We want a headline set for our construction range: a humanoid robot on wheels that hitchhikes. It rolls along the floor, raises and lowers its arms, opens and shuts its hands and holds a 20 g paper sign on each. It also needs a face that lights up and something out front spinning at 150 rpm or more, so people look. It's for builders of nine and up, on dry indoor floors. They'll take it apart afterwards, so the powered bits must work in their own models too. I'm planning on 20,000 sets a year, mid-priced: cost counts, but it mustn't feel cheap.

It should stand between 0.9 and 1.2 m tall and weigh under 2.2 kg, with no piece over 250 mm long, because of our carton. It has to fit our system: 6.35 mm rods, connectors 6.2 mm thick with a 6.55 mm hole, and node distances from 37.5 to 212 mm, each √2 times the last. Arms should sweep at least 60° in under 3 s and stay put when it's switched off. If a kid grabs one, nothing may break. I want at least 0.12 m/s on the level, forwards and back, no steering. It must stand on a 5° slope facing any way. Supply is 6 V from cells any shop sells, and control is by a standard 38 kHz infrared handset. It must pass EN 71-1 and EN 62115, and go together by hand.

We'll have it made under contract, by a toy maker with plastics and rubber moulding, presswork, turning, a toolroom, painting and electronics assembly, plus outside suppliers for castings, extrusions, wire, sheet and bought motors.

The designer's answer:

**A metre of tower on a small foot**

The brief pulls two ways. The figure has to be about a metre tall and stand on a 5° slope, yet it must come apart into pieces under 250 mm and weigh less than 2.2 kg. A moulded body would need large shells, and nobody could rebuild them into anything else. An open lattice of the system's own rods answers the length, the mass and the rebuilding together.

The choice is the bay. With 75 mm bays the tower needs ten storeys for the height that seven 106 mm bays give, so 40 corners above the foot instead of 28. It would also bring each axle bearing 15 mm inward. I take 106 mm, seven high. The longest rod is then 192 mm. The crown of the head comes to 98 + 7.5 × 106 + 19 + 104 + 47 ≈ 1,063 mm.

I put the centre of mass about 500 mm up and 35 mm ahead of the rear axle, or 24 mm with the arms raised. The rear tyres are centred 72 mm either side, which gives about 7.5° before it tips sideways. The battery belongs in the foot: four AA cells of 23 g in the head would raise the centre by 0.092 × 910 / 2.0 ≈ 42 mm.

Backwards is the weak direction. With the arms up the castors lift at atan(24/500) ≈ 2.7°. Moving the axle back would lengthen the foot and spoil the simple lattice, so I add a heel behind the control box, 4 mm off the floor and reaching 89 mm behind the axle. It lands after 2.6° more. Facing up a 5° slope, the figure leans back 7.6° and its centre falls 500 × tan 7.6° − 24 ≈ 43 mm behind the axle, still between wheel and heel. It stands there, but it won't drive well.

**One motor unit, used three times**

The arms reverse, the spinner runs on and the wheels do as they're told, so one motor can't serve all three. I use three units, alike but for colour and length of cord, that a builder can push onto any of the longer rods. Each has a size 130 motor, a single-start worm, a 40-tooth wheel, and 12 teeth driving 66: 40 × 66/12 = 220:1. At 7,100 rpm and 1.1 mN·m that gives 32 rpm and 1.1 × 220 × 0.41 ≈ 0.1 N·m. An all-spur box would waste less, but the arms would sink when the power goes off. The worm should hold them.

For the arms, I estimate 0.36 kg for the pair, centred 0.1 m ahead of the shoulder, so 0.35 N·m. Two signs at 0.26 m add 0.04 × 9.81 × 0.26 = 0.10. A direct drive at 0.1 N·m fails. The half-diagonal of a bay is 75 mm, so a 14-tooth pinion and an 82-tooth gear at module 150/96 fit the lattice exactly. They give 0.099 × 5.86 × 0.95 ≈ 0.55 N·m at 33° a second, against 0.45 needed with the arms level. Friction and the jaws' links come on top, so the margin is thin.

A grabbed arm must not break the train, so the output gear drives its hub through a slip clutch set to 0.17 N·m, below the motor's stall of 0.25 to 0.3. At the shoulder that is 0.95 N·m. Two drive clips, which I expect to hold 0.6 N·m each, key the gears to the shaft. If one arm were grabbed on such a clip, the shaft's 3.7 mm core would bear 16 × 600 / (π × 3.7³) ≈ 60 MPa in shear, about all that filled PBT stands. So each arm has an orange clip of its own, with jaws 3.3 mm thick at the root instead of 3.8. It should turn at 0.6 × (3.3/3.8)³ ≈ 0.4 N·m: that is 40 MPa, and still well above the 0.45/2 ≈ 0.23 N·m that a level arm asks.

With both arms held, their clips turn at 0.8 N·m, before the clutch slips. They mustn't do so on the arms' lower stop, so there the controller stops the motor at 0.3 A, which puts 0.55/2 ≈ 0.28 N·m on each clip.

The three long shafts are glass-filled PBT with a 3.7 mm core, since they carry torque. Even so I expect the shoulder to wind up about 11° under a level arm, clips included. The gears are meshed two teeth high, and the controller ends the lift one tooth early to suit.

**Arms that work their own hands**

Each arm is a pair of ladder trusses, 33 mm apart, of five 75 mm bays. It pivots two bays from the rear, so the tail balances the two bays ahead of the pivot, and only the last bay and the hand are left to lift. A single truss would hang on one 6.2 mm connector and wobble.

A motor in each hand would put mass 225 mm out and a cord across a moving shoulder. Instead, two more pinions on the chest shaft turn a pair of crank gears at the same rate as the arms. Their 51 mm throw and 225 mm links open the jaws as the arms rise. The arms travel from 30° down to 45° up. The jaws close only from about 26° down, so they can't grip a sign at the top. The sign hangs by a loop on the two lower fingers, which point upward in every pose, though only by about 10° at the top of the lift.

In front, a cage two bays deep carries the third motor. Its 82-tooth gear drives a 14-tooth pinion, and the spinner turns at 32.3 × 82/14 ≈ 189 rpm.

**Moulds, and what they ask**

At 20,000 sets, with many copies of most rods and connectors in a set, moulds pay for nearly everything. Extruded rod would still need a groove and flange cut at each end; a moulded rod has them already. Rods, connectors, gears, gear guards and hubs are acetal, which snaps and slides dry, except for the long shafts and a PA6 gear in each motor unit. With straight slides only, the diagonal sockets can't be cored from the side, so their lips lie above and below in turn.

Push-on pinions and rear wheel hubs have two blades whose keys straddle a rib of the rod. The rod's round end lifts them, but torque loads them edgewise. Cases, control box, neck and head are ABS. The head splits from ear to ear, so both shells leave the mould front to back and trap the temple lenses and neck between them. A blow-moulded head would need no joint, but it couldn't carry the screw posts and lens seats. Tyres are natural rubber, stretched on. Cell contacts are stamped from stainless spring strip and nickel plated. Motors, screws, pins, switch and plugs are bought.

**Wiring and building**

The control box hangs between the lowest rungs. Its rocker switch cuts everything; behind it are a resettable fuse, protection against a reversed lead, and a bridge for each motor limited to 0.75 A. The battery door needs a screwdriver, and its M3 screw is captive. Cords from the head, chest and cage run down inside the tower, and none crosses a moving joint.

Motor units, head and box come ready built. The builder makes the upper deck, pushes the box onto the front rung and snaps in the rear one, then adds the lower deck, axle and castors. The tower rises storey by storey, with the cage and chest shafts laid in before their frames close. Arms, neck and head follow, and each cord is led to its socket at the back of the box. The cells change from above without dismantling anything.

**Check against the brief**

- Height 0.9 to 1.2 m: met, 1.06 m.
- Mass under 2.2 kg: not shown. My 2.0 kg is an estimate, only 9% under. The pieces' masses and their centre have to be summed before moulds are cut, and the set weighed.
- No piece over 250 mm: met, 192 mm.
- System fit: met; rods are 6.35 mm, connectors 6.2 mm with a 6.55 mm hole, nodes 37.5 to 212 mm apart, and shafts and gears sit on the lattice.
- Powered parts reusable: met only in part; the units push onto standard rods and peg into standard connectors, but the axle motor's cord is only about 0.12 m long. The set needs an extension lead, which isn't in the model yet.
- Arm sweep: to be tested. By calculation it is 75° in 75/33 ≈ 2.3 s, but the torque margin is thin and the shaft winds up. Friction and the links' load have still to be added to the 0.45 N·m.
- Hands open and shut: to be tested with the sweep. The links turn each jaw about 125°, on the same motor.
- Arms stay put when off, and survive a grab: to be tested. A single grabbed arm turns its own clip at about 0.4 N·m, before the clutch slips, and the clip must survive that. So must the hand's link and the shaft. The arms' clip costs a mould.
- Signs, 20 g each: to be tested. The loops may slide when the fingers are only 10° above level, and the hands pinch only near the bottom of the stroke. If they slide, each finger's free end needs a stop, not drawn so far.
- Speed: met at 6 V, 3.39 rad/s × 45 mm ≈ 0.15 m/s against 0.12.
- Spinner: met at 6 V, 189 rpm against 150.
- 5° slope: to be tested. On the estimated centre of mass it stands facing any way, resting on the heel when it faces uphill. The worm must also keep the wheels from rolling, against 2.0 × 9.81 × sin 5° × 0.045 ≈ 0.08 N·m, which is well under the clutch's 0.17.
- 6 V: met, four AA cells of 1.5 V. Both speeds fall as they run down; how far has to be measured.
- 38 kHz handset and lit face: to be tested. The receiver and lamps are on the head board, behind tinted polycarbonate lenses. A bought handset, still missing from the parts list, goes in the box. I take one for two AAA cells behind a screwed door, because many handsets hold a button cell that a child could swallow.
- Built by hand: missed. Eight of the drive clips go crosswise onto shafts, at about 110 N each, which is a lot for a nine-year-old; the arms' two clips take about 70 N, as do the plain clips and straight connectors that go on crosswise. The set needs a hand lever to press them on, at the cost of a mould. At 5:1 it would ask 110/5 = 22 N, but its jaws must reach a clip close beside a gear, and their shape is still to be worked out.
- EN 71-1 and EN 62115: to be tested. The large gears are open, and a bare pinion could pinch with 0.17/0.0109 ≈ 16 N before the clutch slips. So each of the four pairs on the chest shaft has a guard over its nips, 0.8 to 1.1 mm from the teeth and pegged to the frame; the two lengths share one more mould. The guards can cover only the nips, since the lowered arms pass close above the outer pinions. The teeth can still press a finger against a guard's edge, so this must be tried with a test finger. The cage's pair has none: there the motor drives the large gear, which pinches with 0.17/0.064 ≈ 2.7 N. It gets the same trial, and a guard if it fails. A spare loop of the cage motor's cord on the floor could catch, so that cord is cut to about 0.44 m and runs over the tower's front rung and down inside. That costs reach in builders' own models, which the extension lead must give back.
- Cost: not costed. Three motors and a tall stack of moulds are where it will go. The sum has to be done before any mould is ordered.

**Before release**

1. Try the gear guards with a test finger while the arms are driven, and the cage's open gears while the spinner runs. A guard whose edge nips must be redrawn. Release waits for this.
2. Hold one arm until its clip turns, and look for cracks in clip, shaft and link. If there are any, the clip's jaws must be thinned. Release waits for this too.
3. Work out the lever, and add the extension lead and the handset; the model below has none of them. They alter no other piece, so the model can go ahead of them, but release can't.

design.py (build123d, millimetres) builds the pieces and their assembly, and ends with product, the parts list, where each made piece names the folder of its shop programs. Its other words: bodies: what moves as one, the first standing still; joins: how the copies of a body hold; joints: a tree, each at 0 in the pose drawn; stops: copies that meet at the end of a range; loops: pins that close a linkage; couples: gears, screws, belts and cables; rolls: how it runs on the floor; cables: drawn only; order: each copy with the way it comes from, and how far; show: about six seconds of the product at work; along: threaded on before the wire is fixed; yearly: how many are made in a year; spec: the ratings, loads, sizes and flows of such a product; drives: what moves each axis; tools: tool points with their payload. Part 1 of 3:

FILE: design.py
"""K'NEX humanoid on wheels: a rod-and-connector kit with three corded motors, a lit head and a control box."""

import functools
import math
from collections import defaultdict
from contextlib import contextmanager

from build123d import *


# ---------------------------------------------------------------- the kit's standard (K'NEX classic)
PITCH = 37.5  # shortest node distance; each next one is the diagonal of the last
N17, N33, N55, N86, N130, N192 = (PITCH * math.sqrt(2) ** k for k in range(6))
SEAT = 10.1  # a rod ends this far from its node
ROD_D, ROD_RIB, FLUTE_START = 6.35, 1.86, 7
AXLE_CORE = 3.7  # the longest rod is the kit's rigid one, for shafts: glass-filled, with a round core under its flutes
AXLE_FLUTE_START = 8.9  # the keys of a crank pinion click in just behind its round end
FLANGE, GROOVE_R, GROOVE_AT, ROD_CHAMFER = 1.57, 1.57, 3.55, 0.4
CROSS = SEAT + FLANGE + GROOVE_R  # locking ribs, and the axis of a rod that is clipped in crosswise
THICK, REACH, HUB_R, HOLE = 6.2, 18.6, 4.9, 6.55
POCKET, LOCK_R, THROAT, LEAD_IN = 3.2, 1.6, 5.33, 15
GRIP_FROM, GRIP_D, LIPS = CROSS + 1.3, 6.37, (1, -1, 1)
LIP_L, LIP_Z = (REACH - GRIP_FROM) / len(LIPS), math.sqrt(GRIP_D**2 - THROAT**2) / 2
WINDOW = ((4.6, 1.25), (8.9, 3.04))  # windows let the jaws open round a rod
CLIP_FROM, CLIP_WALL, CLIP_BAR = 2.8, 0.9, 1  # a clip's is square, between thin walls: a rod goes in crosswise with about 70 N
DRIVE_JAW, RELIEF_TO = 7, 5  # a drive clip's jaws are long, and taper from a thick root: it goes on with about 110 N, and holds 0.6 N m
ARM_JAW = 6.5  # an arm's clip has a thinner root: it goes on with about 70 N, and turns at 0.4 N m to spare the shaft of a grabbed arm
SLOT_W, SLOT_L, DETENT_AT = 6.3, 9.8, 5.7
LUG_AT, LUG_D, LUG_L = 6.9, 3.9, 6
SPACER_D, SPACER_L, SLEEVE_L = 9.4, 3.1, 9.3
# Push-on hubs: two blades each straddle a rib of the rod with two square keys. The rod's round end lifts them with about 25 N;
# torque loads a blade edgewise and can't lift it
KEY_BORE, KEY_Y, KEY_W, KEY_L, KEY_RAMP = 6.45, 2.25, 1, 2, 30
KEY_X, KEY_RUN = ROD_RIB / 2 + 0.03, (KEY_BORE / 2 - KEY_Y) / math.tan(math.radians(KEY_RAMP))
BLADE_W, BLADE_T, CUP_R, CUP_FLOOR, GUIDE_W = 7, 1.15, 6.9, 1.8, 2.2
SPRUNG_R, SPRUNG_SPOKE, SLIT = 6, 3, 1.1  # the tongues of a castor's hub
GAP = 0.05  # between neighbours on a shaft
LEAST_DRAFT = 0.6
MODULE, GEAR_Z, PINION_Z = 2 * N55 / 96, 82, 14
CROWN_H, RIM_H, RIM_R, WEB, SPOKES, SPOKE_W, WEB_RING = 8, 4.5, 60.3, 1.7, 5, 6, 5
PINION_W, PINION_COLLAR = 9.4, 3
THROW = PITCH + CROSS
GUARD_GAP, GUARD_WALL, GUARD_FLOOR, GUARD_PEG, GUARD_END = 0.8, 2, 2.4, 2.5, -7.6  # a gear guard ends there, for the arms to pass

# ---------------------------------------------------------------- wheels
WHEEL_D, WHEEL_RIM_D, WHEEL_W = 90, 72, 12.3
CASTOR_D, CASTOR_RIM_D, TREADS = 40, 35, 24
TYRE_STRETCH = 0.025  # a tyre is moulded this share under its rim
WHEEL_LUG_AT = PITCH - (CROSS - LUG_AT)

# ---------------------------------------------------------------- motor unit: output along z, tail along x
CASE_HALF, CASE_WALL, NOSE_R, TAIL_L, TAIL_HALF = 15.5, 1.8, 20, 76, 11
CASE_OUTLINE = ((0, NOSE_R), (3, NOSE_R), (7, 22), (26, 22), (TAIL_L, 14))
CASE_SCREWS, CASE_SCREW_SEAT = ((-23.2, 0), (64, 7.5), (64, -7.5)), 3
PEG_D, PEG_L, PEG_AT, PEG_ANGLES = 4.03, 5, 6.87, (135, 225)  # tight in a connector's windows
FINE, OUTPUT_Z, IDLER_Z, WORM_WHEEL_Z = 0.5, 66, 12, 40  # 220:1
IDLER_SHIFT, OUTPUT_SHIFT = 0.3, -0.2  # with all the play of the bores taken up, their contact ratio is still 1.2
WORM_D, WORM_L, WORM_LEAD, WORM_BORE, WORM_BORE_L, WORM_WHEEL_W = 5.5, 12, math.pi * FINE, 1.95, 7.5, 2.8
WORM_BACKLASH = 0.12  # off the thread's thickness: room for its slant in the wheel's straight teeth, and for their swelling
IDLER_Y = 9
IDLER_X = math.sqrt((FINE * (OUTPUT_Z + IDLER_Z) / 2) ** 2 - IDLER_Y**2)
WORM_Y = IDLER_Y - (FINE * WORM_WHEEL_Z + WORM_D) / 2
CAN_X, CAN_L, CAN_D, CAN_FLATS = 28, 25, 20, 15  # size 130 motor
SHAFT_D, SHAFT_L, SHAFT_FLAT, FLAT_L = 2, 9.5, 1.5, 7.7
WORM_X = CAN_X - 2 - WORM_L
JOURNAL_D, TRAIN_TOP, CLUTCH_FROM, CLUTCH_TO = 9.4, 10.2, 5, 8
PIN_PLAY, GEAR_PLAY, JOURNAL_PLAY = 0.08, 0.1, 0.2  # idler on its pin, output gear on the hub, hub in the cover
CLUTCH_R, NOTCH_AT, NOTCH_R, NOTCHES = 13.3, 11.4, 2.5, 12
SPRING_R, SPRING_ROOT, SPRING_TIP, SPRING_GAP, SPRING_SPOKE, SPRING_FILLET = 12.8, 2.9, 1, 2, 2.5, 1.4  # the clutch's four arms
BUMP_AT = 180 / NOTCHES  # the bumps of two arms that face each other lie in neighbouring notches
CLUTCH_SLIP = 0.17  # N m either way, greased; the motor stalls at 0.25 to 0.3
HUB_DISC_R, HUB_BLADE_W, HUB_BLADE_T = 7, 9, 1.4
PLINTH_H, PLINTH_W, PLINTH_FROM = 1, 22, -15  # the pad under the nose's screw ear
PIN_D, PIN_L, CORD_D, GROMMET_D = 2, 24, 2.6, 4.6

# ---------------------------------------------------------------- head: origin between the ears, at eye level
DOME_R, VISOR_R, VISOR_TOP, VISOR_LOW, VISOR_Z, HEAD_WALL = 47.5, 53.5, 14, -18, -2, 2
JAW = ((48.5, -20), (41, -45), (36, -74))  # radius, height
CHIN_Z = JAW[-1][1]
BROW_R, BROW_STEP, JAW_SEAM = 32, 1, 0.68  # the seam runs round the jaw through the mouth, at that share of its height
NOSE_TOP, NOSE_LOW, NOSE_W, NOSE_RIBS, NOSE_RIB_H = (50, -19), (47.5, -41), 48, 4, 0.9  # the ridge's ends: ahead, height
CHEEK, CHEEK_W = ((53, -17), (50.5, -28), (45.5, -35), (40, -46)), 18  # the blend from each ear down to the jaw: out, height
EYE_D, EYE_TURN, EYE_RISE, EYE_H, EYE_STEM = 27, 26, 1.5, 4.5, 16
STUD_D, STUD_PITCH, STUD_Z, STUD_STEM, BEZEL_D = 11, 17, -58.5, 7, 14
STUD_SEATS = ((-STUD_PITCH, -38), (0, -40.5), (STUD_PITCH, -38))
EAR_D, EAR_Z, EAR_X = 22, -17, 55.5
TEMPLE_D, TEMPLE_RISE, TEMPLE_H, TEMPLE_STEM = 12, 26, 4.5, 8
HEAD_SCREWS, HEAD_SCREW_SEAT = ((0, 31), (31, -30), (-31, -30)), 3.5
HEAD_BOARD = ((9, 38), (37, 14), (37, -36), (23, -66))  # half outline
NECK_R, NECK_H, NECK_STEP, LOBE_R, LOBE_H, NECK_KEY, NECK_WALL = 28, 29.5, 11, 7, 26, 20, 2
NECK_TAB, NECK_TAB_W, NECK_TAB_Z, NECK_SOCKET = 3, 10, NECK_H + HEAD_WALL + 0.35, N33 - SEAT - REACH + 0.1
HOOK_X, HOOK_Z, HOOK_W, HOOK_T, BARB = PITCH - HOLE / 2, NECK_SOCKET - FLUTE_START - 0.4, 3, 1.3, 0.6
HEAD_WIRES_Z, HEAD_WIRE_PITCH = -45, 3.7

# ---------------------------------------------------------------- control box: origin in the plane of the lowest rungs
BOX_W, BOX_L, BOX_R, BOX_WALL = 94, 80, 14, 1.8
LID_H, TUB_H, SKIRT_H = 17, 30, 62
SADDLE_X, SADDLE_W, SADDLE_END, BOX_SCREW_AT, BOX_SCREW_SEAT = 32.1, 4, 4, (29, 44.6), 4
FIN_X, FIN_T, SHELF_Y, SHELF_L, MOTOR_PLAY = 17.3, 1.5, 64, 12, 0.25  # the fork that takes the axle motor's torque
HEEL_Y, HEEL_L, HEEL_CLEAR = 92, 12, 4  # the fins end as a heel over the floor: the figure falls forward again from 12 degrees
CELL_D, CELL_L, PIP_H, CELL_PITCH, CELLS = 14.3, 50.3, 1.2, 14.8, 4  # IEC R6 (AA)
BAY_X, BAY_L, BAY_DEPTH, BAY_WALL = -8, 56.4, 16, 1.8
BAY_W, BAY_FLOOR = CELLS * CELL_PITCH + 0.6, LID_H - BAY_DEPTH
CELL_Z = BAY_FLOOR + CELL_D / 2
PIP_WAY, PIP_GUARD = 6, 4.5  # two shoulders at each plus leaf admit a cell's pip, and keep its flat end off
PIP_AT = BAY_L / 2 - PIP_GUARD + PIP_H  # the minus leaf holds each cell against them
DOOR_T, DOOR_SCREW, DOOR_BOSS_H, DOOR_BOSS_TOP = 2, (BAY_X, 34.6), 6, 1.5
DOOR_TAB_Y, DOOR_TAB_W, DOOR_TAB_T, DOOR_SLIDE = -35.1, 3.6, 1.5, 2
M3, WAIST_D, DOOR_SCREW_L, INSERT_D, INSERT_L = 3, 2.3, 10, 4, 4
RETAINER_D, RETAINER_T = 5, 0.4
STRIP, STRIP_R, LEAF_W, LEAF_SLOPE, LEAF_REACH, LEAF_DROP, LEAF_TIP = 0.3, 1.2, 5.4, 20, 3.3, 8.6, 2.5
LEAF_FREE = 6  # degrees that a leaf springs out when its cell is gone: it presses with 2 N on the shortest cell, and 8 N on the longest
CONTACT_TOP, LEG_BACK, LEG_W, LEG_L, LEG_RIB_X = LID_H - 0.1, 2.8, 9, 16.4, 3.6
LEG_SLOT, LAND_TOP, LEDGE_Z = 1.05, 11.5, 13
LANCE_W, LANCE_L, LANCE_TURN, LANCE_CUT = 2.6, 7.5, 5.5, 0.8
LANCE_TIP = LEDGE_Z - 0.15 - CONTACT_TOP
TAG_W, TAG_L, TAG_EYE = 3.4, 6.5, 1.2
SWITCH_X, SWITCH_CUT = 33.5, (12.8, 19.1)
BOARD_T, BOARD_W, BOARD_L, BOARD_Z = 1.6, 66, 62, -23
BOARD_Y = 6
BOARD_SCREWS = ((-29, -20), (29, -20), (-29, 18), (29, 18))
HEAD_CORES = 5
PORTS = {"J3": (-23, 2), "J4": (-11, 2), "J5": (1, 2), "J6": (16, HEAD_CORES)}  # JST XH sockets: x, poles
PORT_Y, PORT_H, PORT_L, PLUG_END = 31.5, 6.1, 7, 11.5
PORT_WINDOW = (56, 8.4)
SUPPLY_AT = (14, -19)

# ---------------------------------------------------------------- the figure
HALF = N86 / 2
AXLE_Z = WHEEL_D / 2
BASE_Z = AXLE_Z + HALF
ARM_INNER, ARM_OUTER, ARM_BAYS, ARM_PIVOT = 81.2, 114.3, 5, 2
ARM_MID = (ARM_INNER + ARM_OUTER) / 2
ARM_RANGE = (-30, 45)  # the jaws are shut from -26, and the links meet the wrists at -30; at the top the arms' tails near the crank gears
CRANK_ABOUT, SPINNER_AT = -21, 125  # degrees up from straight ahead
CASTOR_TURN = {-1: 112, 1: -30}  # the way each wheel trails, from straight ahead
CAGE_MOTOR_X = 28
LINK_X, LINK_L = 109.4, N130 + N55  # the link's middle plane and length

X, Y, Z = Vector(1, 0, 0), Vector(0, 1, 0), Vector(0, 0, 1)
LOW, HIGH = (Align.CENTER, Align.CENTER, Align.MIN), (Align.CENTER, Align.CENTER, Align.MAX)
FROM_X = (Align.MIN, Align.CENTER)


def cos(a):
    return math.cos(math.radians(a))


def sin(a):
    return math.sin(math.radians(a))


def tan(a):
    return math.tan(math.radians(a))


def polar(r, a):
    return r * cos(a), r * sin(a)


def mirrored(half):
    """A closed outline from its half above the x axis."""
    return [(x, -y) for x, y in half] + list(half)[::-1]


# ================================================================ rods, connectors, spacers
def rod(span, core=0, plain=FLUTE_START):
    length = span - 2 * SEAT
    with BuildPart() as part:
        with BuildSketch():
            Rectangle(length, ROD_D / 2, align=(Align.CENTER, Align.MIN))
            with Locations(*[(s * (span / 2 - CROSS), GROOVE_AT) for s in (-1, 1)]):
                Circle(GROOVE_R, mode=Mode.SUBTRACT)
        revolve(axis=Axis.X)
        chamfer(part.edges().filter_by(lambda e: abs(e.center().X) > length / 2 - GAP), ROD_CHAMFER)
        with BuildSketch(Plane.YZ):
            with GridLocations(ROD_RIB + ROD_D, ROD_RIB + ROD_D, 2, 2):
                Rectangle(ROD_D, ROD_D)
            if core:
                Circle(core / 2, mode=Mode.SUBTRACT)
        extrude(amount=length / 2 - plain, both=True, mode=Mode.SUBTRACT)
    return part.part


def make_rod_17():
    return rod(N17)


def make_rod_33():
    return rod(N33)


def make_rod_55():
    return rod(N55)


def make_rod_86():
    return rod(N86)


def make_rod_130():
    return rod(N130)


def make_rod_192():
    return rod(N192, AXLE_CORE, AXLE_FLUTE_START)


@functools.cache
def socket_room(diagonal):
    """One socket along x: flange pocket, two locking ribs, and a grooved throat between lips with lead-ins."""
    mouth = THROAT / 2 + (THICK - LIP_Z) * tan(LEAD_IN)
    side = lambda up: [(THROAT / 2, 0), (THROAT / 2, up * LIP_Z), (mouth, up * THICK)]
    over = lambda up: [*((up * y, z) for y, z in side(up)), *((-up * y, z) for y, z in side(up)[::-1])]
    with BuildPart() as part:
        with BuildSketch():
            Polygon(*mirrored(((SEAT - GAP, POCKET), (CROSS, POCKET), (CROSS, 2.6), (GRIP_FROM, 2.6))), align=None)
            with Locations((CROSS, GROOVE_AT), (CROSS, -GROOVE_AT)):
                Circle(LOCK_R, mode=Mode.SUBTRACT)
        extrude(amount=THICK, both=True)
        if diagonal:  # no slide reaches it, so its lips lie above and below in turn
            for k, up in enumerate(LIPS):
                with BuildSketch(Plane.YZ.offset(GRIP_FROM + k * LIP_L)):
                    Polygon(*over(up), align=None)
                    Circle(GRIP_D / 2)
                    with Locations((0, -up * THICK / 2)):
                        Rectangle(GRIP_D, THICK)
                extrude(amount=LIP_L)
        else:
            with BuildSketch(Plane.YZ.offset(GRIP_FROM)):
                for up in (1, -1):
                    Polygon(*over(up), align=None)
                Circle(GRIP_D / 2)
            extrude(amount=REACH - GRIP_FROM)
    return part.part


SOCKETS = {
    "Clip": (0,),
    "Drive clip": (0,),
    "Arm clip": (0,),
    "Straight": (0, 180),
    "Three-way": (0, 45, 90),
    "Four-way": (0, 45, 90, 135),
    "Five-way": (0, 45, 90, 135, 180),
    "Eight-way": tuple(range(0, 360, 45)),
    "Half slotted": (0, 45, 90, 135),
    "Full slotted": (0, 45, 90, 135, -45, -90, -135),
}


def clip_window():
    with BuildSketch() as window:
        with Locations((CLIP_FROM, 0)):
            Rectangle(SEAT - GAP - CLIP_BAR - CLIP_FROM, 2 * (HUB_R - CLIP_WALL), align=FROM_X)
        Circle(HOLE / 2 + CLIP_BAR, mode=Mode.SUBTRACT)
        fillet(window.vertices(), 0.45)
    return window.sketch


def connector(kind):
    angles, slotted, lug = SOCKETS[kind], kind.endswith("slotted"), kind in ("Drive clip", "Arm clip")
    jaw = ARM_JAW if kind == "Arm clip" else DRIVE_JAW
    turns = [Rot(0, 0, a) for a in angles]
    with BuildPart() as part:
        with BuildSketch():
            Circle(HUB_R)
            with Locations(*turns):
                Rectangle(REACH, 2 * HUB_R, align=FROM_X)
            if lug:
                Polygon(*mirrored(((0, HUB_R), (HOLE / 2, jaw), (RELIEF_TO, jaw), (REACH, HUB_R))), align=None)
                with Locations(*[(RELIEF_TO, s * (POCKET - SLIT / 2)) for s in (-1, 1)]):
                    SlotOverall(SEAT + SLIT - RELIEF_TO, SLIT, align=FROM_X, mode=Mode.SUBTRACT)
            elif 45 in angles:
                with Locations(*[t for t, a in zip(turns, angles) if not (slotted and abs(a) == 135)]):
                    Polygon(*mirrored(WINDOW), align=None, mode=Mode.SUBTRACT)
            else:
                with Locations(*turns):
                    add(clip_window(), mode=Mode.SUBTRACT)
            if slotted:
                Rectangle(SLOT_L, 2 * HUB_R, align=(Align.MAX, Align.CENTER))
                Rectangle(REACH, SLOT_W, align=(Align.MAX, Align.CENTER), mode=Mode.SUBTRACT)
                with Locations((2.3, 0), *[polar(7.6, a * 0.93) for a in angles if abs(a) == 135]):
                    Circle(0.9, mode=Mode.SUBTRACT)
            else:
                Circle(HOLE / 2, mode=Mode.SUBTRACT)
        extrude(amount=THICK / 2, both=True)
        for a in angles:
            add(socket_room(a % 90 > 0), rotation=(0, 0, a), mode=Mode.SUBTRACT)
        if slotted:  # detents that click into the partner's window
            with Locations(*[(-DETENT_AT, s * (THICK / 2 + 0.7)) for s in (-1, 1)]):
                Cylinder(1.1, 2.2)
        if lug:
            with Locations((CROSS - LUG_AT, 0, THICK / 2)):
                Cylinder(LUG_D / 2, LUG_L, align=LOW)
            chamfer(part.edges().sort_by(Axis.Z)[-1], 0.5)
            with Locations((CROSS - LUG_AT, 0, THICK / 2 - 1.6)):
                Cylinder(1.1, THICK, align=HIGH, mode=Mode.SUBTRACT)
    return part.part


def make_clip():
    return connector("Clip")


def make_drive_clip():
    return connector("Drive clip")


def make_arm_clip():
    return connector("Arm clip")


def make_straight():
    return connector("Straight")


def make_three_way():
    return connector("Three-way")


def make_four_way():
    return connector("Four-way")


def make_five_way():
    return connector("Five-way")


def make_eight_way():
    return connector("Eight-way")


def make_half_slotted():
    return connector("Half slotted")


def make_full_slotted():
    return connector("Full slotted")


def ring(length):
    with BuildPart() as part:
        Cylinder(SPACER_D / 2, length)
        chamfer(part.edges().filter_by(GeomType.CIRCLE), 0.4)
        Hole(HOLE / 2)
    return part.part


def make_spacer():
    return ring(SPACER_L - GAP)


def make_sleeve():
    return ring(SLEEVE_L)


# ================================================================ gears and wheels
def teeth(module, count, shift=0.0, backlash=0.15):
    """Involute outline, 20 degrees, with a tooth on +x; backlash is what this wheel's tooth is thinned by."""
    pitch = module * count / 2
    base, root, tip = pitch * cos(20), pitch + module * (shift - 1.25), pitch + module * (shift + 1)
    start = max(base, root)

    def involute(r):
        a = math.acos(min(base / r, 1))
        return math.tan(a) - a

    def half(r):
        return math.degrees((math.pi / 2 + 2 * shift * tan(20)) / count - backlash / 2 / pitch + involute(pitch) - involute(r))

    edges, step, flank = [], 360 / count, (start, (start + tip) / 2, tip)
    for k in range(count):
        rise, fall = ([polar(r, k * step + s * half(r)) for r in flank] for s in (-1, 1))
        gap = [(start, half(start)), *([(root, half(start)), (root, step - half(start))] if root < start else []), (start, step - half(start))]
        gap = [polar(r, k * step + a) for r, a in gap]
        edges += [Edge.make_three_point_arc(*rise), Edge.make_line(rise[2], fall[2]), Edge.make_three_point_arc(*fall[::-1])]
        edges += [Edge.make_line(a, b) for a, b in zip(gap, gap[1:])]
    return Face(Wire(edges))


def key_bore(back, root, tip):
    """A push-on hub's bore from its back to its blades' root, and a flat way on to the middle of the keys."""
    middle = key_middle(root, tip)
    with BuildPart() as part:
        with BuildSketch(Plane.XY.offset(middle)):
            Rectangle(2 * (KEY_X + KEY_W), KEY_BORE)
        extrude(amount=back - middle, taper=-LEAST_DRAFT)
        add(post(KEY_BORE, root, back, LEAST_DRAFT))
    return part.part


def key_middle(root, tip):
    return tip + math.copysign(KEY_RUN + KEY_L / 2, root - tip)


def key_blades(back, root, tip, width, thickness):
    """Two blades along z, of that section at the tip, each with two keys that have a ramp at both ends."""
    face, middle, draft = KEY_BORE / 2, key_middle(root, tip), lambda z: abs(tip - z) * tan(LEAST_DRAFT)
    with BuildPart() as blade:
        for z in (root, tip):
            with BuildSketch(Plane.XY.offset(z)):
                with Locations((0, face + draft(middle) + thickness / 2)):
                    Rectangle(width + 2 * draft(z), thickness + 2 * draft(z))
        loft()
        add(key_bore(back, root, tip), mode=Mode.SUBTRACT)
        with BuildSketch(Plane.YZ.offset(KEY_X), Plane.YZ.offset(-KEY_X - KEY_W)):
            with Locations((0, middle)):
                Polygon(*mirrored(((KEY_Y, KEY_L / 2), (face, KEY_L / 2 + KEY_RUN), (face + thickness / 2, KEY_L / 2 + KEY_RUN - 0.3))), align=None)
        extrude(amount=KEY_W)
    with BuildPart() as part:
        with PolarLocations(0, 2):
            add(blade.part)
    return part.part


def hub_cup(back, front):
    """The hollow round the blades of a pinion or wheel, but for two ribs that guide the rod."""
    floor = back + CUP_FLOOR
    with BuildPart() as part:
        add(post(2 * CUP_R, floor, front, LEAST_DRAFT))
        add(rib(3 * CUP_R, GUIDE_W, front, floor), mode=Mode.SUBTRACT)
        add(post(KEY_BORE, floor, front + PINION_COLLAR, LEAST_DRAFT))
    return part.part


def hub_gaps():
    """They free a hub as two tongues, each on one spoke, so that it can give as the rod's end passes."""
    with BuildPart() as part:
        with BuildSketch(Plane.XY.rotated((0, 0, -45))):
            Circle(SPRUNG_R)
            Circle(SPACER_D / 2, mode=Mode.SUBTRACT)
            Rectangle(3 * SPRUNG_R, SPRUNG_SPOKE, mode=Mode.SUBTRACT)
            with Locations(*[(s * SPACER_D / 4, -s * (SPRUNG_SPOKE + SLIT) / 2) for s in (-1, 1)]):
                Rectangle(SPACER_D / 2, SLIT)
        extrude(amount=WHEEL_W, both=True)
    return part.part


def make_crown_gear():
    root = MODULE * (GEAR_Z / 2 - 1.25)
    lugs, eyes = ((LUG_AT, 0), (-LUG_AT, 0)), ((CROSS, 0), (THROW, 0))  # the outer eye takes a crank pin
    with BuildPart() as part:
        with BuildSketch(Plane.XY.offset(-THICK / 2)):
            add(teeth(MODULE, GEAR_Z))
        extrude(amount=THICK / 2 + CROWN_H)
        with BuildSketch(Plane.XZ):  # dished from both faces; the teeth stand proud of the rim as a crown
            Polygon((0, WEB / 2), (RIM_R, WEB / 2), (RIM_R + 0.1, RIM_H), (root + 0.1, RIM_H), (root + 0.3, CROWN_H), (0, CROWN_H), align=None)
            Polygon((0, -THICK / 2), (RIM_R + 0.1, -THICK / 2), (RIM_R, -WEB / 2), (0, -WEB / 2), align=None)
        revolve(axis=Axis.Z, mode=Mode.SUBTRACT)
        with BuildSketch() as windows:
            Circle(RIM_R - WEB_RING)
            with PolarLocations(0, SPOKES):
                Rectangle(RIM_R, SPOKE_W, align=FROM_X, mode=Mode.SUBTRACT)
            fillet(windows.vertices(), 8)
        extrude(amount=THICK, both=True, mode=Mode.SUBTRACT)
        with BuildSketch():
            with PolarLocations(0, SPOKES):
                Rectangle(RIM_R + 0.5, 1.5, align=FROM_X)
            Circle(HUB_R + 0.4)
            with Locations(*lugs):
                Circle(LUG_D / 2 + 1.6)
            with Locations(*eyes):
                Circle(HUB_R)
        extrude(amount=THICK / 2, both=True)
        with Locations((0, 0), *eyes):
            Hole(HOLE / 2)
        with Locations(*lugs):
            Hole(LUG_D / 2 + GAP)
    return part.part


def make_pinion():
    """A cup; its blades and the ends of its guides stand out as the collar."""
    half, top = PINION_W / 2, PINION_W / 2 + PINION_COLLAR
    with BuildPart() as part:
        with BuildSketch():
            add(teeth(MODULE, PINION_Z))
        extrude(amount=half, both=True)
        with BuildSketch(Plane.XY.offset(half)):
            Rectangle(SPACER_D, GUIDE_W)
        extrude(amount=PINION_COLLAR, taper=LEAST_DRAFT)
        add([hub_cup(-half, half), key_bore(-half, CUP_FLOOR - half, top)], mode=Mode.SUBTRACT)
        add(key_blades(-half, CUP_FLOOR - half, top, BLADE_W, BLADE_T))
    return part.part


def gear_guard(count):
    """Covers both nips of a pinion and the crown gear that lies toward x. It stands in for the first of that many spacers, and is pegged into the frame's connector."""
    length = count * SPACER_L + THICK / 2 + CROWN_H
    tip, gear = (MODULE * (z / 2 + 1) + GUARD_GAP for z in (PINION_Z, GEAR_Z))
    with BuildPart() as part:
        add(post(2 * (tip + GUARD_WALL), length, 0, LEAST_DRAFT))
        add(post(2 * tip, GUARD_FLOOR, length + 1, LEAST_DRAFT), mode=Mode.SUBTRACT)
        Cylinder(SPACER_D / 2, SPACER_L - 0.1, align=LOW)
        with Locations((N55, 0)):
            add(post(2 * gear, -1, length + 1, LEAST_DRAFT), mode=Mode.SUBTRACT)
        with Locations((GUARD_END + 15, 0)):
            add(rib(80, 30, length, 0), rotation=(0, 0, 90), mode=Mode.INTERSECT)
        with Locations(*[polar(PEG_AT, a) for a in PEG_ANGLES]):
            add(post(PEG_D, -GUARD_PEG, 0.5))
        Hole(HOLE / 2)
    return part.part


def make_inner_guard():
    return gear_guard(1)


def make_outer_guard():
    return gear_guard(6)


def make_rear_hub():
    rim, half, boss = WHEEL_RIM_D / 2, WHEEL_W / 2, CUP_R + 1.7
    with BuildPart() as part:
        with BuildSketch(Plane.XZ):
            Polygon(*mirrored(((0, half), (boss, half), (boss + 0.2, WEB / 2), (rim - 2.2, WEB / 2), (rim - 2, half), (rim - 0.15, half), (rim, 0.01))), align=None)
        revolve(axis=Axis.Z)
        with PolarLocations(WHEEL_LUG_AT, 2, 45):
            Cone(3.4, 3.2, half, align=LOW)
            Hole(LUG_D / 2 + GAP)
        with PolarLocations(19, 6, 15):
            Hole(6.5)
        add([hub_cup(-half, half), key_bore(-half, CUP_FLOOR - half, half)], mode=Mode.SUBTRACT)
        add(key_blades(-half, CUP_FLOOR - half, half, BLADE_W, BLADE_T))
    return part.part


def tyre(outer, rim, width, shoulder):
    bore = rim * (1 - TYRE_STRETCH) / 2
    with BuildPart() as part:
        with BuildSketch(Plane.XZ) as section:
            Polygon((bore, 0), (bore - 0.15, -width / 2), (outer / 2, -width / 2), (outer / 2, width / 2), (bore - 0.15, width / 2), align=None)
            fillet(section.vertices().group_by(Axis.X)[-1], shoulder)
        revolve(axis=Axis.Z)
    return part.part


def make_rear_tyre():
    wall = (WHEEL_D + WHEEL_RIM_D) / 4 - 0.3
    with BuildPart() as part:
        add(tyre(WHEEL_D, WHEEL_RIM_D, WHEEL_W, 2))
        with BuildSketch(Plane.XZ):  # a groove in each side wall
            with Locations(*[Pos(wall, s * (WHEEL_W / 2 - 2)) * Rot(0, 0, 90 + 90 * s) for s in (-1, 1)]):
                Trapezoid(3.8, 4.2, 83)
        revolve(axis=Axis.Z, mode=Mode.SUBTRACT)
    return part.part


def make_castor_hub():
    """A lip on each tongue snaps over the rod's flange and runs in the groove."""
    rim, half, boss = CASTOR_RIM_D / 2, THICK / 2, SPRUNG_R + 1.4
    with BuildPart() as lips:
        with BuildSketch(Plane.XZ.rotated((0, 0, 20))):
            Polygon((HOLE / 2, -0.2), (HOLE / 2 + 0.5, -0.2), (HOLE / 2 + 0.5, half), (2.8, half), (2.8, 1.1), align=None)
        revolve(axis=Axis.Z, revolution_arc=50)
    with BuildPart() as part:
        with BuildSketch(Plane.XZ):
            Polygon((HOLE / 2, -half), (boss, -half), (boss + 0.1, 1.3), (rim - 1.9, 1.3), (rim - 1.8, -half), (rim - 0.15, -half), (rim, 0), (rim - 0.15, half), (HOLE / 2, half), align=None)
        revolve(axis=Axis.Z)
        with PolarLocations(0, 2):
            add(lips.part)
        add(hub_gaps(), mode=Mode.SUBTRACT)
    return part.part


def make_castor_tyre():
    with BuildPart() as part:
        add(tyre(CASTOR_D, CASTOR_RIM_D, THICK, 1.2))
        with Locations((0, 0, 0.9)):
            with PolarLocations(CASTOR_D / 2, TREADS):
                Box(1.6, 1.4, THICK, align=LOW, mode=Mode.SUBTRACT)
        with Locations((0, 0, -0.9)):
            with PolarLocations(CASTOR_D / 2, TREADS):
                Box(1.6, 1.4, THICK, align=HIGH, mode=Mode.SUBTRACT)
    return part.part


# ================================================================ motor unit: worm, idler and slip clutch inside
def post(diameter, z0, z1, draft=1):
    """A round boss or well with draft: it has that diameter at z0 and widens toward z1."""
    wide = diameter / 2 + abs(z1 - z0) * tan(draft)
    return Solid.make_cone(diameter / 2, wide, abs(z1 - z0), Plane((0, 0, z0), x_dir=X, z_dir=Z * (z1 - z0)))


def rib(length, thickness, z0, z1):
    """A wall along x with draft: it has that thickness at z0 and thickens toward z1."""
    root = thickness / 2 + abs(z1 - z0) * tan(LEAST_DRAFT)
    corners = [(-thickness / 2, z0), (thickness / 2, z0), (root, z1), (-root, z1)]
    return Solid.extrude(Face(Wire.make_polygon([(-length / 2, y, z) for y, z in corners])), X * length)


@functools.cache
def case_body(inset):
    """Half of the motor case above z = 0, that far inside its skin."""
    with BuildPart() as part:
        with BuildSketch() as outline:
            Circle(NOSE_R)
            Polygon(*mirrored(CASE_OUTLINE), align=None)
            fillet(outline.vertices().filter_by(lambda v: v.X > 1), 5)
            if inset:
                offset(amount=-inset)
        extrude(amount=CASE_HALF - inset, taper=1.5)
        with BuildSketch(Plane.XZ):
            Polygon((24, CASE_HALF - inset), (TAIL_L + 1, TAIL_HALF - inset), (TAIL_L + 1, CASE_HALF + 1), (24, CASE_HALF + 1), align=None)
        extrude(amount=30, both=True, mode=Mode.SUBTRACT)
        fillet(part.edges().filter_by(lambda e: min(v.Z for v in e.vertices()) > 5 and abs(e.center().Y) + abs(e.center().X - 24) > 1), 3.2 - inset)
    return part.part


def can_section(play):
    with BuildSketch() as section:
        Circle(CAN_D / 2 + play)
        Rectangle(CAN_D + 1, CAN_FLATS + 2 * play, mode=Mode.INTERSECT)
    return Plane.YZ * section.sketch


def can_bed():
    """The motor's room in the two ribs of a half."""
    with BuildPart() as part:
        extrude(can_section(GAP), amount=CAN_L + 1, both=True)
        with Locations((CAN_L / 2, 0)):
            add(rib(CAN_D + 2, CAN_L + GAP, CAN_FLATS / 2 + 1, -1), rotation=(0, 0, 90), mode=Mode.INTERSECT)
    return part.part


def thrust_rib():
    with BuildPart() as part:
        with BuildSketch(Plane.XY.offset(-1.5)):
            Rectangle(6, 1.4)
        extrude(amount=CASE_HALF + 0.5, taper=-LEAST_DRAFT)
    return part.part


def case_openings():
    """The cord's hole in the tail."""
    return Solid.make_cylinder(GROMMET_D / 2, 4, Plane((TAIL_L - 3, 0, 0), x_dir=-Z, z_dir=X))


def journal_bore(play):
    """It has the taper of the hub's journal, so that the play is the same all along."""
    return post(JOURNAL_D + play, CASE_HALF, 0, LEAST_DRAFT)


def case_half(cover):
    """Drawn above z = 0. The cover takes the screws' heads and bears the hub, the base takes their threads and bears the rod."""
    bore = JOURNAL_D + JOURNAL_PLAY if cover else HOLE
    with BuildPart() as inside:
        add(post(bore + (3.4 if cover else 4.4), TRAIN_TOP + 0.2, CASE_HALF))
        with Locations((IDLER_X, IDLER_Y)):
            add(post(5, TRAIN_TOP + 0.2 if cover else 1.7, CASE_HALF))
        with Locations(*CASE_SCREWS[1:]):
            add(post(7.2 if cover else 5.4, 0, CASE_HALF))
        with Locations((CAN_X, 0), (CAN_X + CAN_L, 0)):
            add(rib(60, 2.2, 0, CASE_HALF), rotation=(0, 0, 90))
        with Locations((CAN_X, WORM_Y)):
            add(can_bed(), mode=Mode.SUBTRACT)
            Cylinder(3.6, 6, rotation=(0, 90, 0), mode=Mode.SUBTRACT)
        with Locations((CAN_X + CAN_L, WORM_Y)):
            Cylinder(5.3, 6, rotation=(0, 90, 0), mode=Mode.SUBTRACT)
            Box(6, 18, 4, mode=Mode.SUBTRACT)
        with Locations((CAN_X, 8)):
            Box(4, 17, 4.4, mode=Mode.SUBTRACT)
        add(case_body(CASE_WALL / 2), mode=Mode.INTERSECT)
        if not cover:  # takes the thrust that would draw the worm off its shaft
            with Locations((WORM_X - 3.3, WORM_Y)):
                add(thrust_rib())
    with BuildPart() as plinth:
        with BuildSketch():
            Circle(NOSE_R + PLINTH_H)
            with Locations((PLINTH_FROM, 0)):
                Rectangle(2 * NOSE_R, 3 * NOSE_R, align=FROM_X, mode=Mode.SUBTRACT)
        extrude(amount=PLINTH_W / 2, taper=1.5)
    with BuildPart() as part:
        add(case_body(0))
        with BuildSketch():  # screw ear on the nose
            with Locations(CASE_SCREWS[0]):
                Circle(3.8)
                Rectangle(4.5, 7.6, align=FROM_X)
        extrude(amount=7, taper=1.5)
        add(plinth.part)
        add(case_body(CASE_WALL), mode=Mode.SUBTRACT)
        add(inside.part)
        with Locations(*[polar(PEG_AT, a) for a in PEG_ANGLES]):  # pegs that hold the case against its torque
            add(post(PEG_D, CASE_HALF + PEG_L, CASE_HALF - 0.5, LEAST_DRAFT))
        chamfer(part.edges().group_by(Axis.Z)[-1], 0.5)
        if cover:
            add(journal_bore(JOURNAL_PLAY), mode=Mode.SUBTRACT)
        else:
            Hole(HOLE / 2)
        with Locations((IDLER_X, IDLER_Y)):
            add(post(PIN_D + 0.02, PIN_L / 2 + 0.2, 0, LEAST_DRAFT), mode=Mode.SUBTRACT)
        add(case_openings(), mode=Mode.SUBTRACT)
        with Locations(*CASE_SCREWS):
            if cover:
                add(post(4.6, CASE_SCREW_SEAT, CASE_HALF), mode=Mode.SUBTRACT)
                Cylinder(2.05, 2.2, mode=Mode.SUBTRACT)
                Hole(1.2)
            else:
                Cylinder(1.95, 1.8)
                add(post(1.65, 8.5, -1, LEAST_DRAFT), mode=Mode.SUBTRACT)
    return part.part


def make_case_cover():
    return case_half(True)


def make_case_base():
    with BuildPart() as part:
        add(mirror(case_half(False), Plane.XY, mode=Mode.PRIVATE))
    return part.part


def make_clutch_hub():
    """Its blades key the output rod. Four tapered spring arms, two facing each way, drive it by their bumps from the output gear, and slip under overload."""
    end = CASE_HALF - 0.1
    with BuildSketch() as windows:
        Ellipse(SPRING_R - SPRING_TIP, SPRING_R - SPRING_ROOT)
        Circle(HUB_DISC_R, mode=Mode.SUBTRACT)
        Rectangle(SPRING_SPOKE, 2 * SPRING_R, mode=Mode.SUBTRACT)
        fillet(windows.vertices().filter_by(lambda v: abs(v.X) < SPRING_SPOKE), SPRING_FILLET)
    with BuildPart() as part:
        with BuildSketch(Plane.XY.offset(CLUTCH_FROM)):
            Circle(SPRING_R)
            with Locations(*corners(*polar(NOTCH_AT, BUMP_AT))):
                Circle(NOTCH_R)
            add(windows.sketch, mode=Mode.SUBTRACT)
            with PolarLocations(SPRING_R, 2):
                Rectangle(2 * NOTCH_R, SPRING_GAP, mode=Mode.SUBTRACT)
        extrude(amount=CLUTCH_TO - CLUTCH_FROM)
        add(post(JOURNAL_D, end, CLUTCH_TO, LEAST_DRAFT))
        chamfer(part.edges().sort_by(Axis.Z)[-1], 0.2)
        add(key_bore(end, CLUTCH_FROM, -TRAIN_TOP), mode=Mode.SUBTRACT)
        add(key_blades(end, CLUTCH_FROM, -TRAIN_TOP, HUB_BLADE_W, HUB_BLADE_T))
    return part.part


def make_output_gear():
    with BuildPart() as part:
        with BuildSketch(Plane.XY.offset(CLUTCH_FROM)):
            add(teeth(FINE, OUTPUT_Z, OUTPUT_SHIFT, 0.06))
        extrude(amount=TRAIN_TOP - CLUTCH_FROM)
        add(journal_bore(GEAR_PLAY), mode=Mode.SUBTRACT)
        with BuildSketch(Plane.XY.offset(CLUTCH_FROM)):
            Circle(CLUTCH_R)
            with PolarLocations(NOTCH_AT, NOTCHES, BUMP_AT):
                Circle(NOTCH_R + 0.01)
        extrude(amount=CLUTCH_TO - CLUTCH_FROM, mode=Mode.SUBTRACT)
    return part.part


def make_idler():
    """Worm wheel and pinion in one."""
    with BuildPart() as part:
        with BuildSketch():
            add(teeth(FINE, WORM_WHEEL_Z, 0, 0.08))
        extrude(amount=WORM_WHEEL_W / 2, both=True)
        add(post(7.6, CLUTCH_FROM - 0.5, 0))
        with BuildSketch(Plane.XY.offset(CLUTCH_FROM - 0.5)):
            add(teeth(FINE, IDLER_Z, IDLER_SHIFT, 0.06))
        extrude(amount=TRAIN_TOP - CLUTCH_FROM + 0.5)
        Hole((PIN_D + PIN_PLAY) / 2)
    return part.part


def make_worm():
    """Single start, right hand, along z from its free end."""
    root, tip = WORM_D / 2 - 1.25 * FINE, WORM_D / 2 + FINE
    width = lambda r: WORM_LEAD / 4 + WORM_BACKLASH / 2 + (r - WORM_D / 2) * tan(20)
    section = Face(Wire.make_polygon([(r, 0, s * width(r)) for r, s in ((root, -1), (tip + 0.1, -1), (tip + 0.1, 1), (root, 1))]))
    groove = Solid.sweep(section, Wire(Edge.make_helix(WORM_LEAD, WORM_LEAD, WORM_D / 2)), is_frenet=True)
    with BuildPart() as part:
        Cylinder(tip, WORM_L, rotation=(0, 0, 100), align=LOW)
        chamfer(part.edges().filter_by(GeomType.CIRCLE), 1.2)
        for k in range(-1, math.ceil(WORM_L / WORM_LEAD) + 1):
            with Locations((0, 0, k * WORM_LEAD)):
                add(groove, mode=Mode.SUBTRACT)
        with BuildSketch(Plane.XY.offset(WORM_L)):
            Circle(WORM_BORE / 2)
            with Locations((SHAFT_FLAT - SHAFT_D / 2, 0)):
                Rectangle(SHAFT_D, SHAFT_D, align=FROM_X, mode=Mode.SUBTRACT)
        extrude(amount=-WORM_BORE_L, mode=Mode.SUBTRACT)
    return part.part


def make_motor_can():
    """Size 130 motor along x, front face at x = 0."""
    with BuildPart() as part:
        extrude(can_section(0), amount=CAN_L)
        with Locations(Plane.YZ):
            Cylinder(3, 1.6, align=HIGH)
        with Locations(Plane.YZ.offset(CAN_L)):
            Cylinder(5, 2, align=LOW)
            with Locations((7.2, 0), (-7.2, 0)):
                Box(0.4, 2, 4, align=LOW)
        with Locations(Plane.YZ):
            Cylinder(1.03, 2 * CAN_L, mode=Mode.SUBTRACT)
    return part.part


def make_motor_armature():
    with BuildPart() as part:
        with Locations(Plane.YZ.offset(-SHAFT_L)):
            Cylinder(SHAFT_D / 2, CAN_L + SHAFT_L - 0.1, align=LOW)
        with Locations((FLAT_L / 2 - SHAFT_L, 0, SHAFT_FLAT - SHAFT_D / 2)):
            Box(FLAT_L, SHAFT_D, SHAFT_D, align=LOW, mode=Mode.SUBTRACT)
    return part.part


def make_grommet():
    """Strain relief along z, its groove in the case's wall."""
    with BuildPart() as part:
        with BuildSketch(Plane.XZ):
            inner = -CASE_WALL - 0.1
            Polygon((CORD_D / 2, inner - 1.5), (3.2, inner - 1.5), (3.2, inner), (GROMMET_D / 2, inner), (GROMMET_D / 2, 0), (3.2, 0), (2.2, 10), (CORD_D / 2, 10), align=None)
        revolve(axis=Axis.Z)
    return part.part


# ================================================================ head and neck
@functools.cache
def skull(inset):
    """Dome, visor band, jaw and ears, that far inside the skin."""
    dome, visor = DOME_R - inset, VISOR_R - inset
    top, low = VISOR_TOP - inset * 0.8, VISOR_LOW + inset * 0.6
    on = lambda r, z, centre=0: (math.sqrt(r * r - (z - centre) ** 2), z)
    jaw = [(r - inset, z + lift) for (r, z), lift in zip(JAW, (0.6 * inset, 0, inset - 0.2))]
    with BuildPart() as part:
        with BuildSketch(Plane.YZ):
            with BuildLine():
                ThreePointArc((0, dome), on(dome, 35), on(dome, top + 1.5))
                Line(on(dome, top + 1.5), on(visor, top, VISOR_Z))
                seam = [on(visor, VISOR_Z + z, VISOR_Z) for z in (0, -1.6)]
                if inset:
                    ThreePointArc(on(visor, top, VISOR_Z), seam[0], on(visor, low, VISOR_Z))
                else:  # a fine groove runs round the band
                    ThreePointArc(on(visor, top, VISOR_Z), on(visor, top / 2, VISOR_Z), seam[0])
                    Polyline(seam[0], (visor - 0.5, VISOR_Z - 0.8), seam[1])
                    ThreePointArc(seam[1], on(visor, low / 2, VISOR_Z), on(visor, low, VISOR_Z))
                Line(on(visor, low, VISOR_Z), jaw[0])
                if inset:
                    ThreePointArc(*jaw)
                else:
                    side = Edge.make_three_point_arc(*jaw)
                    ThreePointArc(side @ 0, side @ 0.3, side @ (JAW_SEAM - 0.01))
                    Polyline(side @ (JAW_SEAM - 0.01), side @ JAW_SEAM - X * 0.35, side @ (JAW_SEAM + 0.01))
                    ThreePointArc(side @ (JAW_SEAM + 0.01), side @ 0.85, side @ 1)
                Polyline(jaw[2], (0, jaw[2][1]), (0, dome))
            make_face()
        revolve(axis=Axis.Z)
        with BuildSketch(Plane.XY.offset(EAR_Z)):
            r, x = EAR_D / 2 - inset, EAR_X - inset
            Polygon((-x, 0), (x, 0), (x - 0.8, r - 2.5), (x - 2.5, r), (2.5 - x, r), (0.8 - x, r - 2.5), align=None)
        revolve(axis=Axis((0, 0, EAR_Z), X))
        for x, z in CHEEK:
            with BuildSketch(Plane.XY.offset(z)):
                SlotOverall(2 * (x - 1.2 * inset), CHEEK_W - 2 * inset)
        loft()
        with BuildSketch(Plane.YZ):  # the chin rises from the shells' joint, as draft
            chin = CHIN_Z + inset
            Polygon((-VISOR_R, chin - 1), (VISOR_R, chin - 1), (VISOR_R, chin + VISOR_R * tan(1)), (0, chin), (-VISOR_R, chin + VISOR_R * tan(1)), align=None)
        extrude(amount=VISOR_R, both=True, mode=Mode.SUBTRACT)
    return part.part


def eye_plane(side):
    way = Vector(side * sin(EYE_TURN) * cos(EYE_RISE), -cos(EYE_TURN) * cos(EYE_RISE), sin(EYE_RISE))
    return Plane(Z * VISOR_Z + way * VISOR_R, x_dir=Z.cross(way), z_dir=way)


def temple_plane(side):
    way = Vector(side * cos(TEMPLE_RISE), 0, sin(TEMPLE_RISE))
    return Plane(way * DOME_R, x_dir=Y, z_dir=way)


def along_y(x, z, y=0):
    """A place on the head whose z points backward."""
    return Plane((x, y, z), x_dir=X, z_dir=Y)


def shell_openings():
    """The holes on the shells' joint: one at each temple, and a square one for the neck."""
    with BuildPart() as part:
        with Locations(temple_plane(-1), temple_plane(1)):
            Cylinder(TEMPLE_STEM / 2 + GAP, 8)
        with Locations((0, 0, CHIN_Z)):
            Box(NECK_KEY + 0.3, NECK_KEY + 0.3, 3 * HEAD_WALL)
    return part.part


def head_shell():
    """What both shells share, drawn as the front one."""
    with BuildPart() as part:
        add(skull(0))
        add(skull(HEAD_WALL), mode=Mode.SUBTRACT)
        Box(200, 100, 200, align=(Align.CENTER, Align.MIN, Align.CENTER), mode=Mode.SUBTRACT)
        add(shell_openings(), mode=Mode.SUBTRACT)
    return part.part


def make_face_shell():
    with BuildPart() as brow:
        Sphere(DOME_R + BROW_STEP, arc_size1=5, rotation=(0, 0, 90), align=None)
        with Locations(along_y(0, 0, -20)):
            Cone(BROW_R - 1.5, BROW_R + 1, 35, align=HIGH, mode=Mode.INTERSECT)
        add(skull(HEAD_WALL / 2), mode=Mode.SUBTRACT)
    with BuildPart() as trim:  # a ribbed nose with broad wings, and the bezels of the mouth
        ridge = [Vector(NOSE_TOP) + (Vector(NOSE_LOW) - Vector(NOSE_TOP)) * k / (2 * NOSE_RIBS - 1) + X * NOSE_RIB_H * (k % 2) for k in range(2 * NOSE_RIBS)]
        for ahead, z, _ in (ridge[0] + Vector(-3, 2), *ridge, ridge[-1] + Vector(-8, -1.5)):
            with BuildSketch(Plane.XY.offset(z)) as section:
                Polygon((-NOSE_W / 2, -34), (0, -ahead), (NOSE_W / 2, -34), align=None)
                fillet(section.vertices().sort_by(Axis.Y)[0], 5)
        loft(ruled=True)
        for x, y in STUD_SEATS:
            with Locations(along_y(x, STUD_Z, y)):
                add(post(BEZEL_D, 0, 12))
        add(skull(HEAD_WALL / 2), mode=Mode.SUBTRACT)
    with BuildPart() as posts:  # screw posts, whose tips carry the board
        with Locations(*[along_y(x, z) for x, z in HEAD_SCREWS]):
            add(post(6, -BOARD_T, -45, LEAST_DRAFT))
            add(post(4.8, 1, -BOARD_T))
        add(skull(HEAD_WALL / 2), mode=Mode.INTERSECT)
    with BuildPart() as part:
        add(head_shell())
        add([brow.part, trim.part, posts.part])
        with Locations(*[along_y(x, z) for x, z in HEAD_SCREWS]):
            add(post(2, -24, 1, LEAST_DRAFT), mode=Mode.SUBTRACT)
        with Locations(*[Plane(eye_plane(s).from_local_coords((0, 0, -1.6)), z_dir=Y) for s in (-1, 1)]):
            add(post(EYE_STEM + 0.1, -7, 7), mode=Mode.SUBTRACT)
        with Locations(*[along_y(x, STUD_Z, y) for x, y in STUD_SEATS]):
            add(post(STUD_STEM + GAP, -0.1, 12), mode=Mode.SUBTRACT)
        with Locations(*[along_y(2.8 * k, -45, -41) for k in range(-2, 3)]):  # sound slots
            Box(1.3, 4.5, 10, mode=Mode.SUBTRACT)
    return part.part


def make_back_shell():
    with BuildPart() as wells:
        with Locations(*[along_y(x, z) for x, z in HEAD_SCREWS]):
            add(post(9.4, 0, 45))
        add(skull(HEAD_WALL / 2), mode=Mode.INTERSECT)
    with BuildPart() as part:
        add(head_shell(), rotation=(0, 0, 180))
        add(wells.part)
        with Locations(*[along_y(x, z) for x, z in HEAD_SCREWS]):
            add(post(6.2, HEAD_SCREW_SEAT, 50), mode=Mode.SUBTRACT)
            Cylinder(2.5, 2.4, mode=Mode.SUBTRACT)
            Cylinder(1.55, 10, mode=Mode.SUBTRACT)
    return part.part


def make_eye():
    """A ringed lens whose back lies on the visor's sphere."""
    r, stem = EYE_D / 2, EYE_STEM / 2
    sag = lambda x: (x, math.sqrt(VISOR_R**2 - x * x) - VISOR_R)
    with BuildPart() as part:
        with BuildSketch(Plane.XZ):
            with BuildLine():
                ThreePointArc(sag(stem), sag(11), sag(r))
                Polyline(sag(r), (r - 0.05, 1.8), (r - 1.2, 2.8), (9.5, 3.2), (8.5, 2.6), (7.5, 3.6), (4.5, 3.9), (3.6, 3.2), (2.2, EYE_H), (0, EYE_H + 0.4),
                         (0, 1.8), (stem - 1.7, 1), (stem - 1.5, -3.5), (stem - 0.3, -3.5), (stem, -3), sag(stem))
            make_face()
        revolve(axis=Axis.Z)
        with Locations((0, 0, 4.3)):
            with PolarLocations(11, 12):
                Sphere(1.8, mode=Mode.SUBTRACT)
    return part.part

def make_stud():
    r, stem = STUD_D / 2, STUD_STEM / 2
    with BuildPart() as part:
        with BuildSketch(Plane.XZ):
            with BuildLine():
                ThreePointArc((r, 0.8), (3.2, 2.9), (0.6, 3.7))
                Polyline((0.6, 3.7), (0, 3.7), (0, 1.6), (stem - 1.4, 1), (stem - 1.2, -3), (stem - 0.3, -3), (stem, -2.6), (stem, 0), (r, 0), (r, 0.8))
            make_face()
        revolve(axis=Axis.Z)
    return part.part


def temple_hollow():
    return Solid.make_cone(2.1, 2.7, 30, Plane((0, 0, TEMPLE_H - 2), z_dir=-Z))


def make_temple():
    """Trapped between the shells by its groove."""
    r, stem, under = TEMPLE_D / 2, TEMPLE_STEM / 2, -HEAD_WALL - 0.4
    with BuildPart() as part:
        with BuildSketch(Plane.XZ):
            Polygon((0, TEMPLE_H), (0, under - 1.2), (stem + 1.2, under - 1.2), (stem + 1.2, under - 0.05), (stem, under), (stem, -0.12), (r, -0.05),
                    (r - 0.8, TEMPLE_H - 1.2), (r - 2, TEMPLE_H - 0.2), align=None)
        revolve(axis=Axis.Z)
        add(temple_hollow(), mode=Mode.SUBTRACT)
    return part.part


def make_head_board():
    """Lies in xy with its lamps toward +z; y is the head's up."""
    with BuildPart() as part:
        with BuildSketch():
            Polygon(*[(-x, y) for x, y in HEAD_BOARD], *HEAD_BOARD[::-1], align=None)
            with Locations(*HEAD_SCREWS):
                Circle(2.55, mode=Mode.SUBTRACT)
            with Locations((0, HEAD_WIRES_Z - 6)):  # the cable's cores are laced through these, as strain relief
                with GridLocations(HEAD_WIRE_PITCH, 0, HEAD_CORES, 1):
                    Circle(0.75, mode=Mode.SUBTRACT)
        extrude(amount=BOARD_T)
    return part.part


def neck_body(inset):
    r, top = NECK_R - inset, NECK_H - inset
    with BuildPart() as part:
        with BuildSketch(Plane.XZ):
            Polygon((0, 0), (r + 1.7, 0), (r + 1.4, NECK_STEP - inset / 2), (r + 0.2, NECK_STEP + 1 - inset / 2), (r - 0.2, top - 0.6), (r - 0.8, top), (0, top), align=None)
        revolve(axis=Axis.Z)
    return part.part


def neck_windows():
    """The cable's way through the key, and a window under each tab."""
    with BuildPart() as part:
        with BuildSketch(Plane.XY.offset(NECK_H - 4)):
            Rectangle(NECK_KEY - 2 * NECK_WALL + 0.3, NECK_KEY - 2 * NECK_WALL + 0.3)
        extrude(amount=10, taper=1)
        with Locations(*[(s * (NECK_KEY + NECK_TAB + 0.5) / 2, 0, NECK_TAB_Z) for s in (-1, 1)]):
            Box(NECK_TAB + 0.5, NECK_TAB_W + 1, 6, align=HIGH)
    return part.part


def neck_hollow(inset):
    """The barrel and the roots of its four lobes, that far inside the skin."""
    with BuildPart() as part:
        add(neck_body(inset))
        with BuildSketch():
            with PolarLocations(0, 4, 45):
                Rectangle(PITCH - ROD_D / 2 - inset, 2 * (LOBE_R - inset), align=FROM_X)
        extrude(amount=LOBE_H - inset - 1, taper=1)
    return part.part


def hook_room():
    """The channel round a socket's hook, open to the hollow."""
    with BuildPart() as part:
        with BuildSketch():
            with Locations((PITCH - 5, 0)):
                Rectangle(8, HOOK_W + 2.9)
        extrude(amount=LOBE_H - NECK_WALL, taper=LEAST_DRAFT)
    return part.part


def hook_window():
    """Through the lobe's top, over the barb."""
    with BuildPart() as part:
        with BuildSketch(Plane.XY.offset(HOOK_Z)):
            with Locations((HOOK_X, 0)):
                Rectangle(2.2, 2.4, align=FROM_X)
        extrude(amount=LOBE_H, taper=-LEAST_DRAFT)
    return part.part


def neck_hook():
    """It hangs from the lobe's top, and clicks into the rod's flute under its end."""
    back, tip, root = HOOK_X - HOOK_T, HOOK_Z - 2.5, LOBE_H - 1
    with BuildPart() as part:
        with BuildSketch(Plane.XY.offset(tip)):
            with Locations((back, 0)):
                Rectangle(HOOK_T - 0.1, HOOK_W, align=FROM_X)
        extrude(amount=root - tip, taper=-LEAST_DRAFT)
        with BuildSketch(Plane.XZ):
            Polygon((back + 0.5, tip), (HOOK_X - 0.1, tip), (HOOK_X + BARB, HOOK_Z - 0.5), (HOOK_X + BARB, HOOK_Z), (back + 0.5, HOOK_Z), align=None)
        extrude(amount=1, both=True)
    return part.part


def make_neck():
    with BuildPart() as lobe:
        with BuildSketch():
            with Locations((PITCH - LOBE_R - 1, 0)):
                SlotCenterToCenter(2 * LOBE_R + 2, 2 * LOBE_R)
        extrude(amount=LOBE_H, taper=1)
        fillet(lobe.edges().group_by(Axis.Z)[-1], 2.5)
    with BuildPart() as panels:  # raised, front and back
        add(neck_body(-0.8))
        add(rib(3 * NECK_R, 22, LOBE_H, 0), rotation=(0, 0, 90), mode=Mode.INTERSECT)
    with BuildPart() as part:
        add(neck_body(0))
        with PolarLocations(0, 4, 45):
            add(lobe.part)
        add(panels.part)
        add(neck_hollow(NECK_WALL), mode=Mode.SUBTRACT)
        with BuildSketch(Plane.XY.offset(NECK_H)):  # square key with two tabs, shut in by the head
            Rectangle(NECK_KEY + 0.1, NECK_KEY + 0.1)
        extrude(amount=NECK_TAB_Z + 2 - NECK_H, taper=LEAST_DRAFT)
        with Locations(*[(s * (NECK_KEY + NECK_TAB) / 2, 0, NECK_TAB_Z) for s in (-1, 1)]):
            Box(NECK_TAB, NECK_TAB_W, 2, align=LOW)
        add(neck_windows(), mode=Mode.SUBTRACT)
        with PolarLocations(PITCH, 4, 45):  # sockets for four rods
            add(post(ROD_D + GAP, NECK_SOCKET, 0, LEAST_DRAFT), mode=Mode.SUBTRACT)
        with PolarLocations(0, 4, 45):
            add(hook_room(), mode=Mode.SUBTRACT)
            add(neck_hook())
            add(hook_window(), mode=Mode.SUBTRACT)
    return part.part


# ================================================================ control box
def box_body(inset, height):
    """The box's outline from the joint at z = 0, up or down, with its draft."""
    with BuildPart() as part:
        with BuildSketch():
            RectangleRounded(BOX_W - 2 * inset, BOX_L - 2 * inset, BOX_R - inset)
        extrude(amount=height, taper=1.5)
    return part.part


def corners(x, y):
    return [(a * x, b * y) for a in (-1, 1) for b in (-1, 1)]


def rung_beds():
    """Four forks, open outward."""
    with BuildPart() as part:
        with BuildSketch(Plane.YZ.offset(SADDLE_X), Plane.YZ.offset(-SADDLE_X)):
            with PolarLocations(HALF + SADDLE_END / 2, 2):
                SlotCenterToCenter(SADDLE_END, ROD_D + 0.04)
        extrude(amount=(SADDLE_W + 1) / 2, both=True)
    return part.part


def web(profile, thickness, thin, thick):
    """A wall across x with that outline in y and z. It has that thickness at the height thin, and draft toward the height thick."""
    with BuildPart() as part:
        with BuildSketch(Plane.YZ):
            Polygon(*profile, align=None)
        extrude(amount=2 * thickness, both=True)
        add(rib(3 * BOX_L, thickness, thin, thick), rotation=(0, 0, 90), mode=Mode.INTERSECT)
    return part.part


def port_window(depth):
    """The opening for the sockets in the rear wall, from just inside it."""
    return Pos(-1.5, BOX_L / 2 - 4, BOARD_Z + BOARD_T + PORT_H / 2 + 0.3) * Solid.make_box(PORT_WINDOW[0], depth, PORT_WINDOW[1], Plane((-PORT_WINDOW[0] / 2, 0, -PORT_WINDOW[1] / 2)))
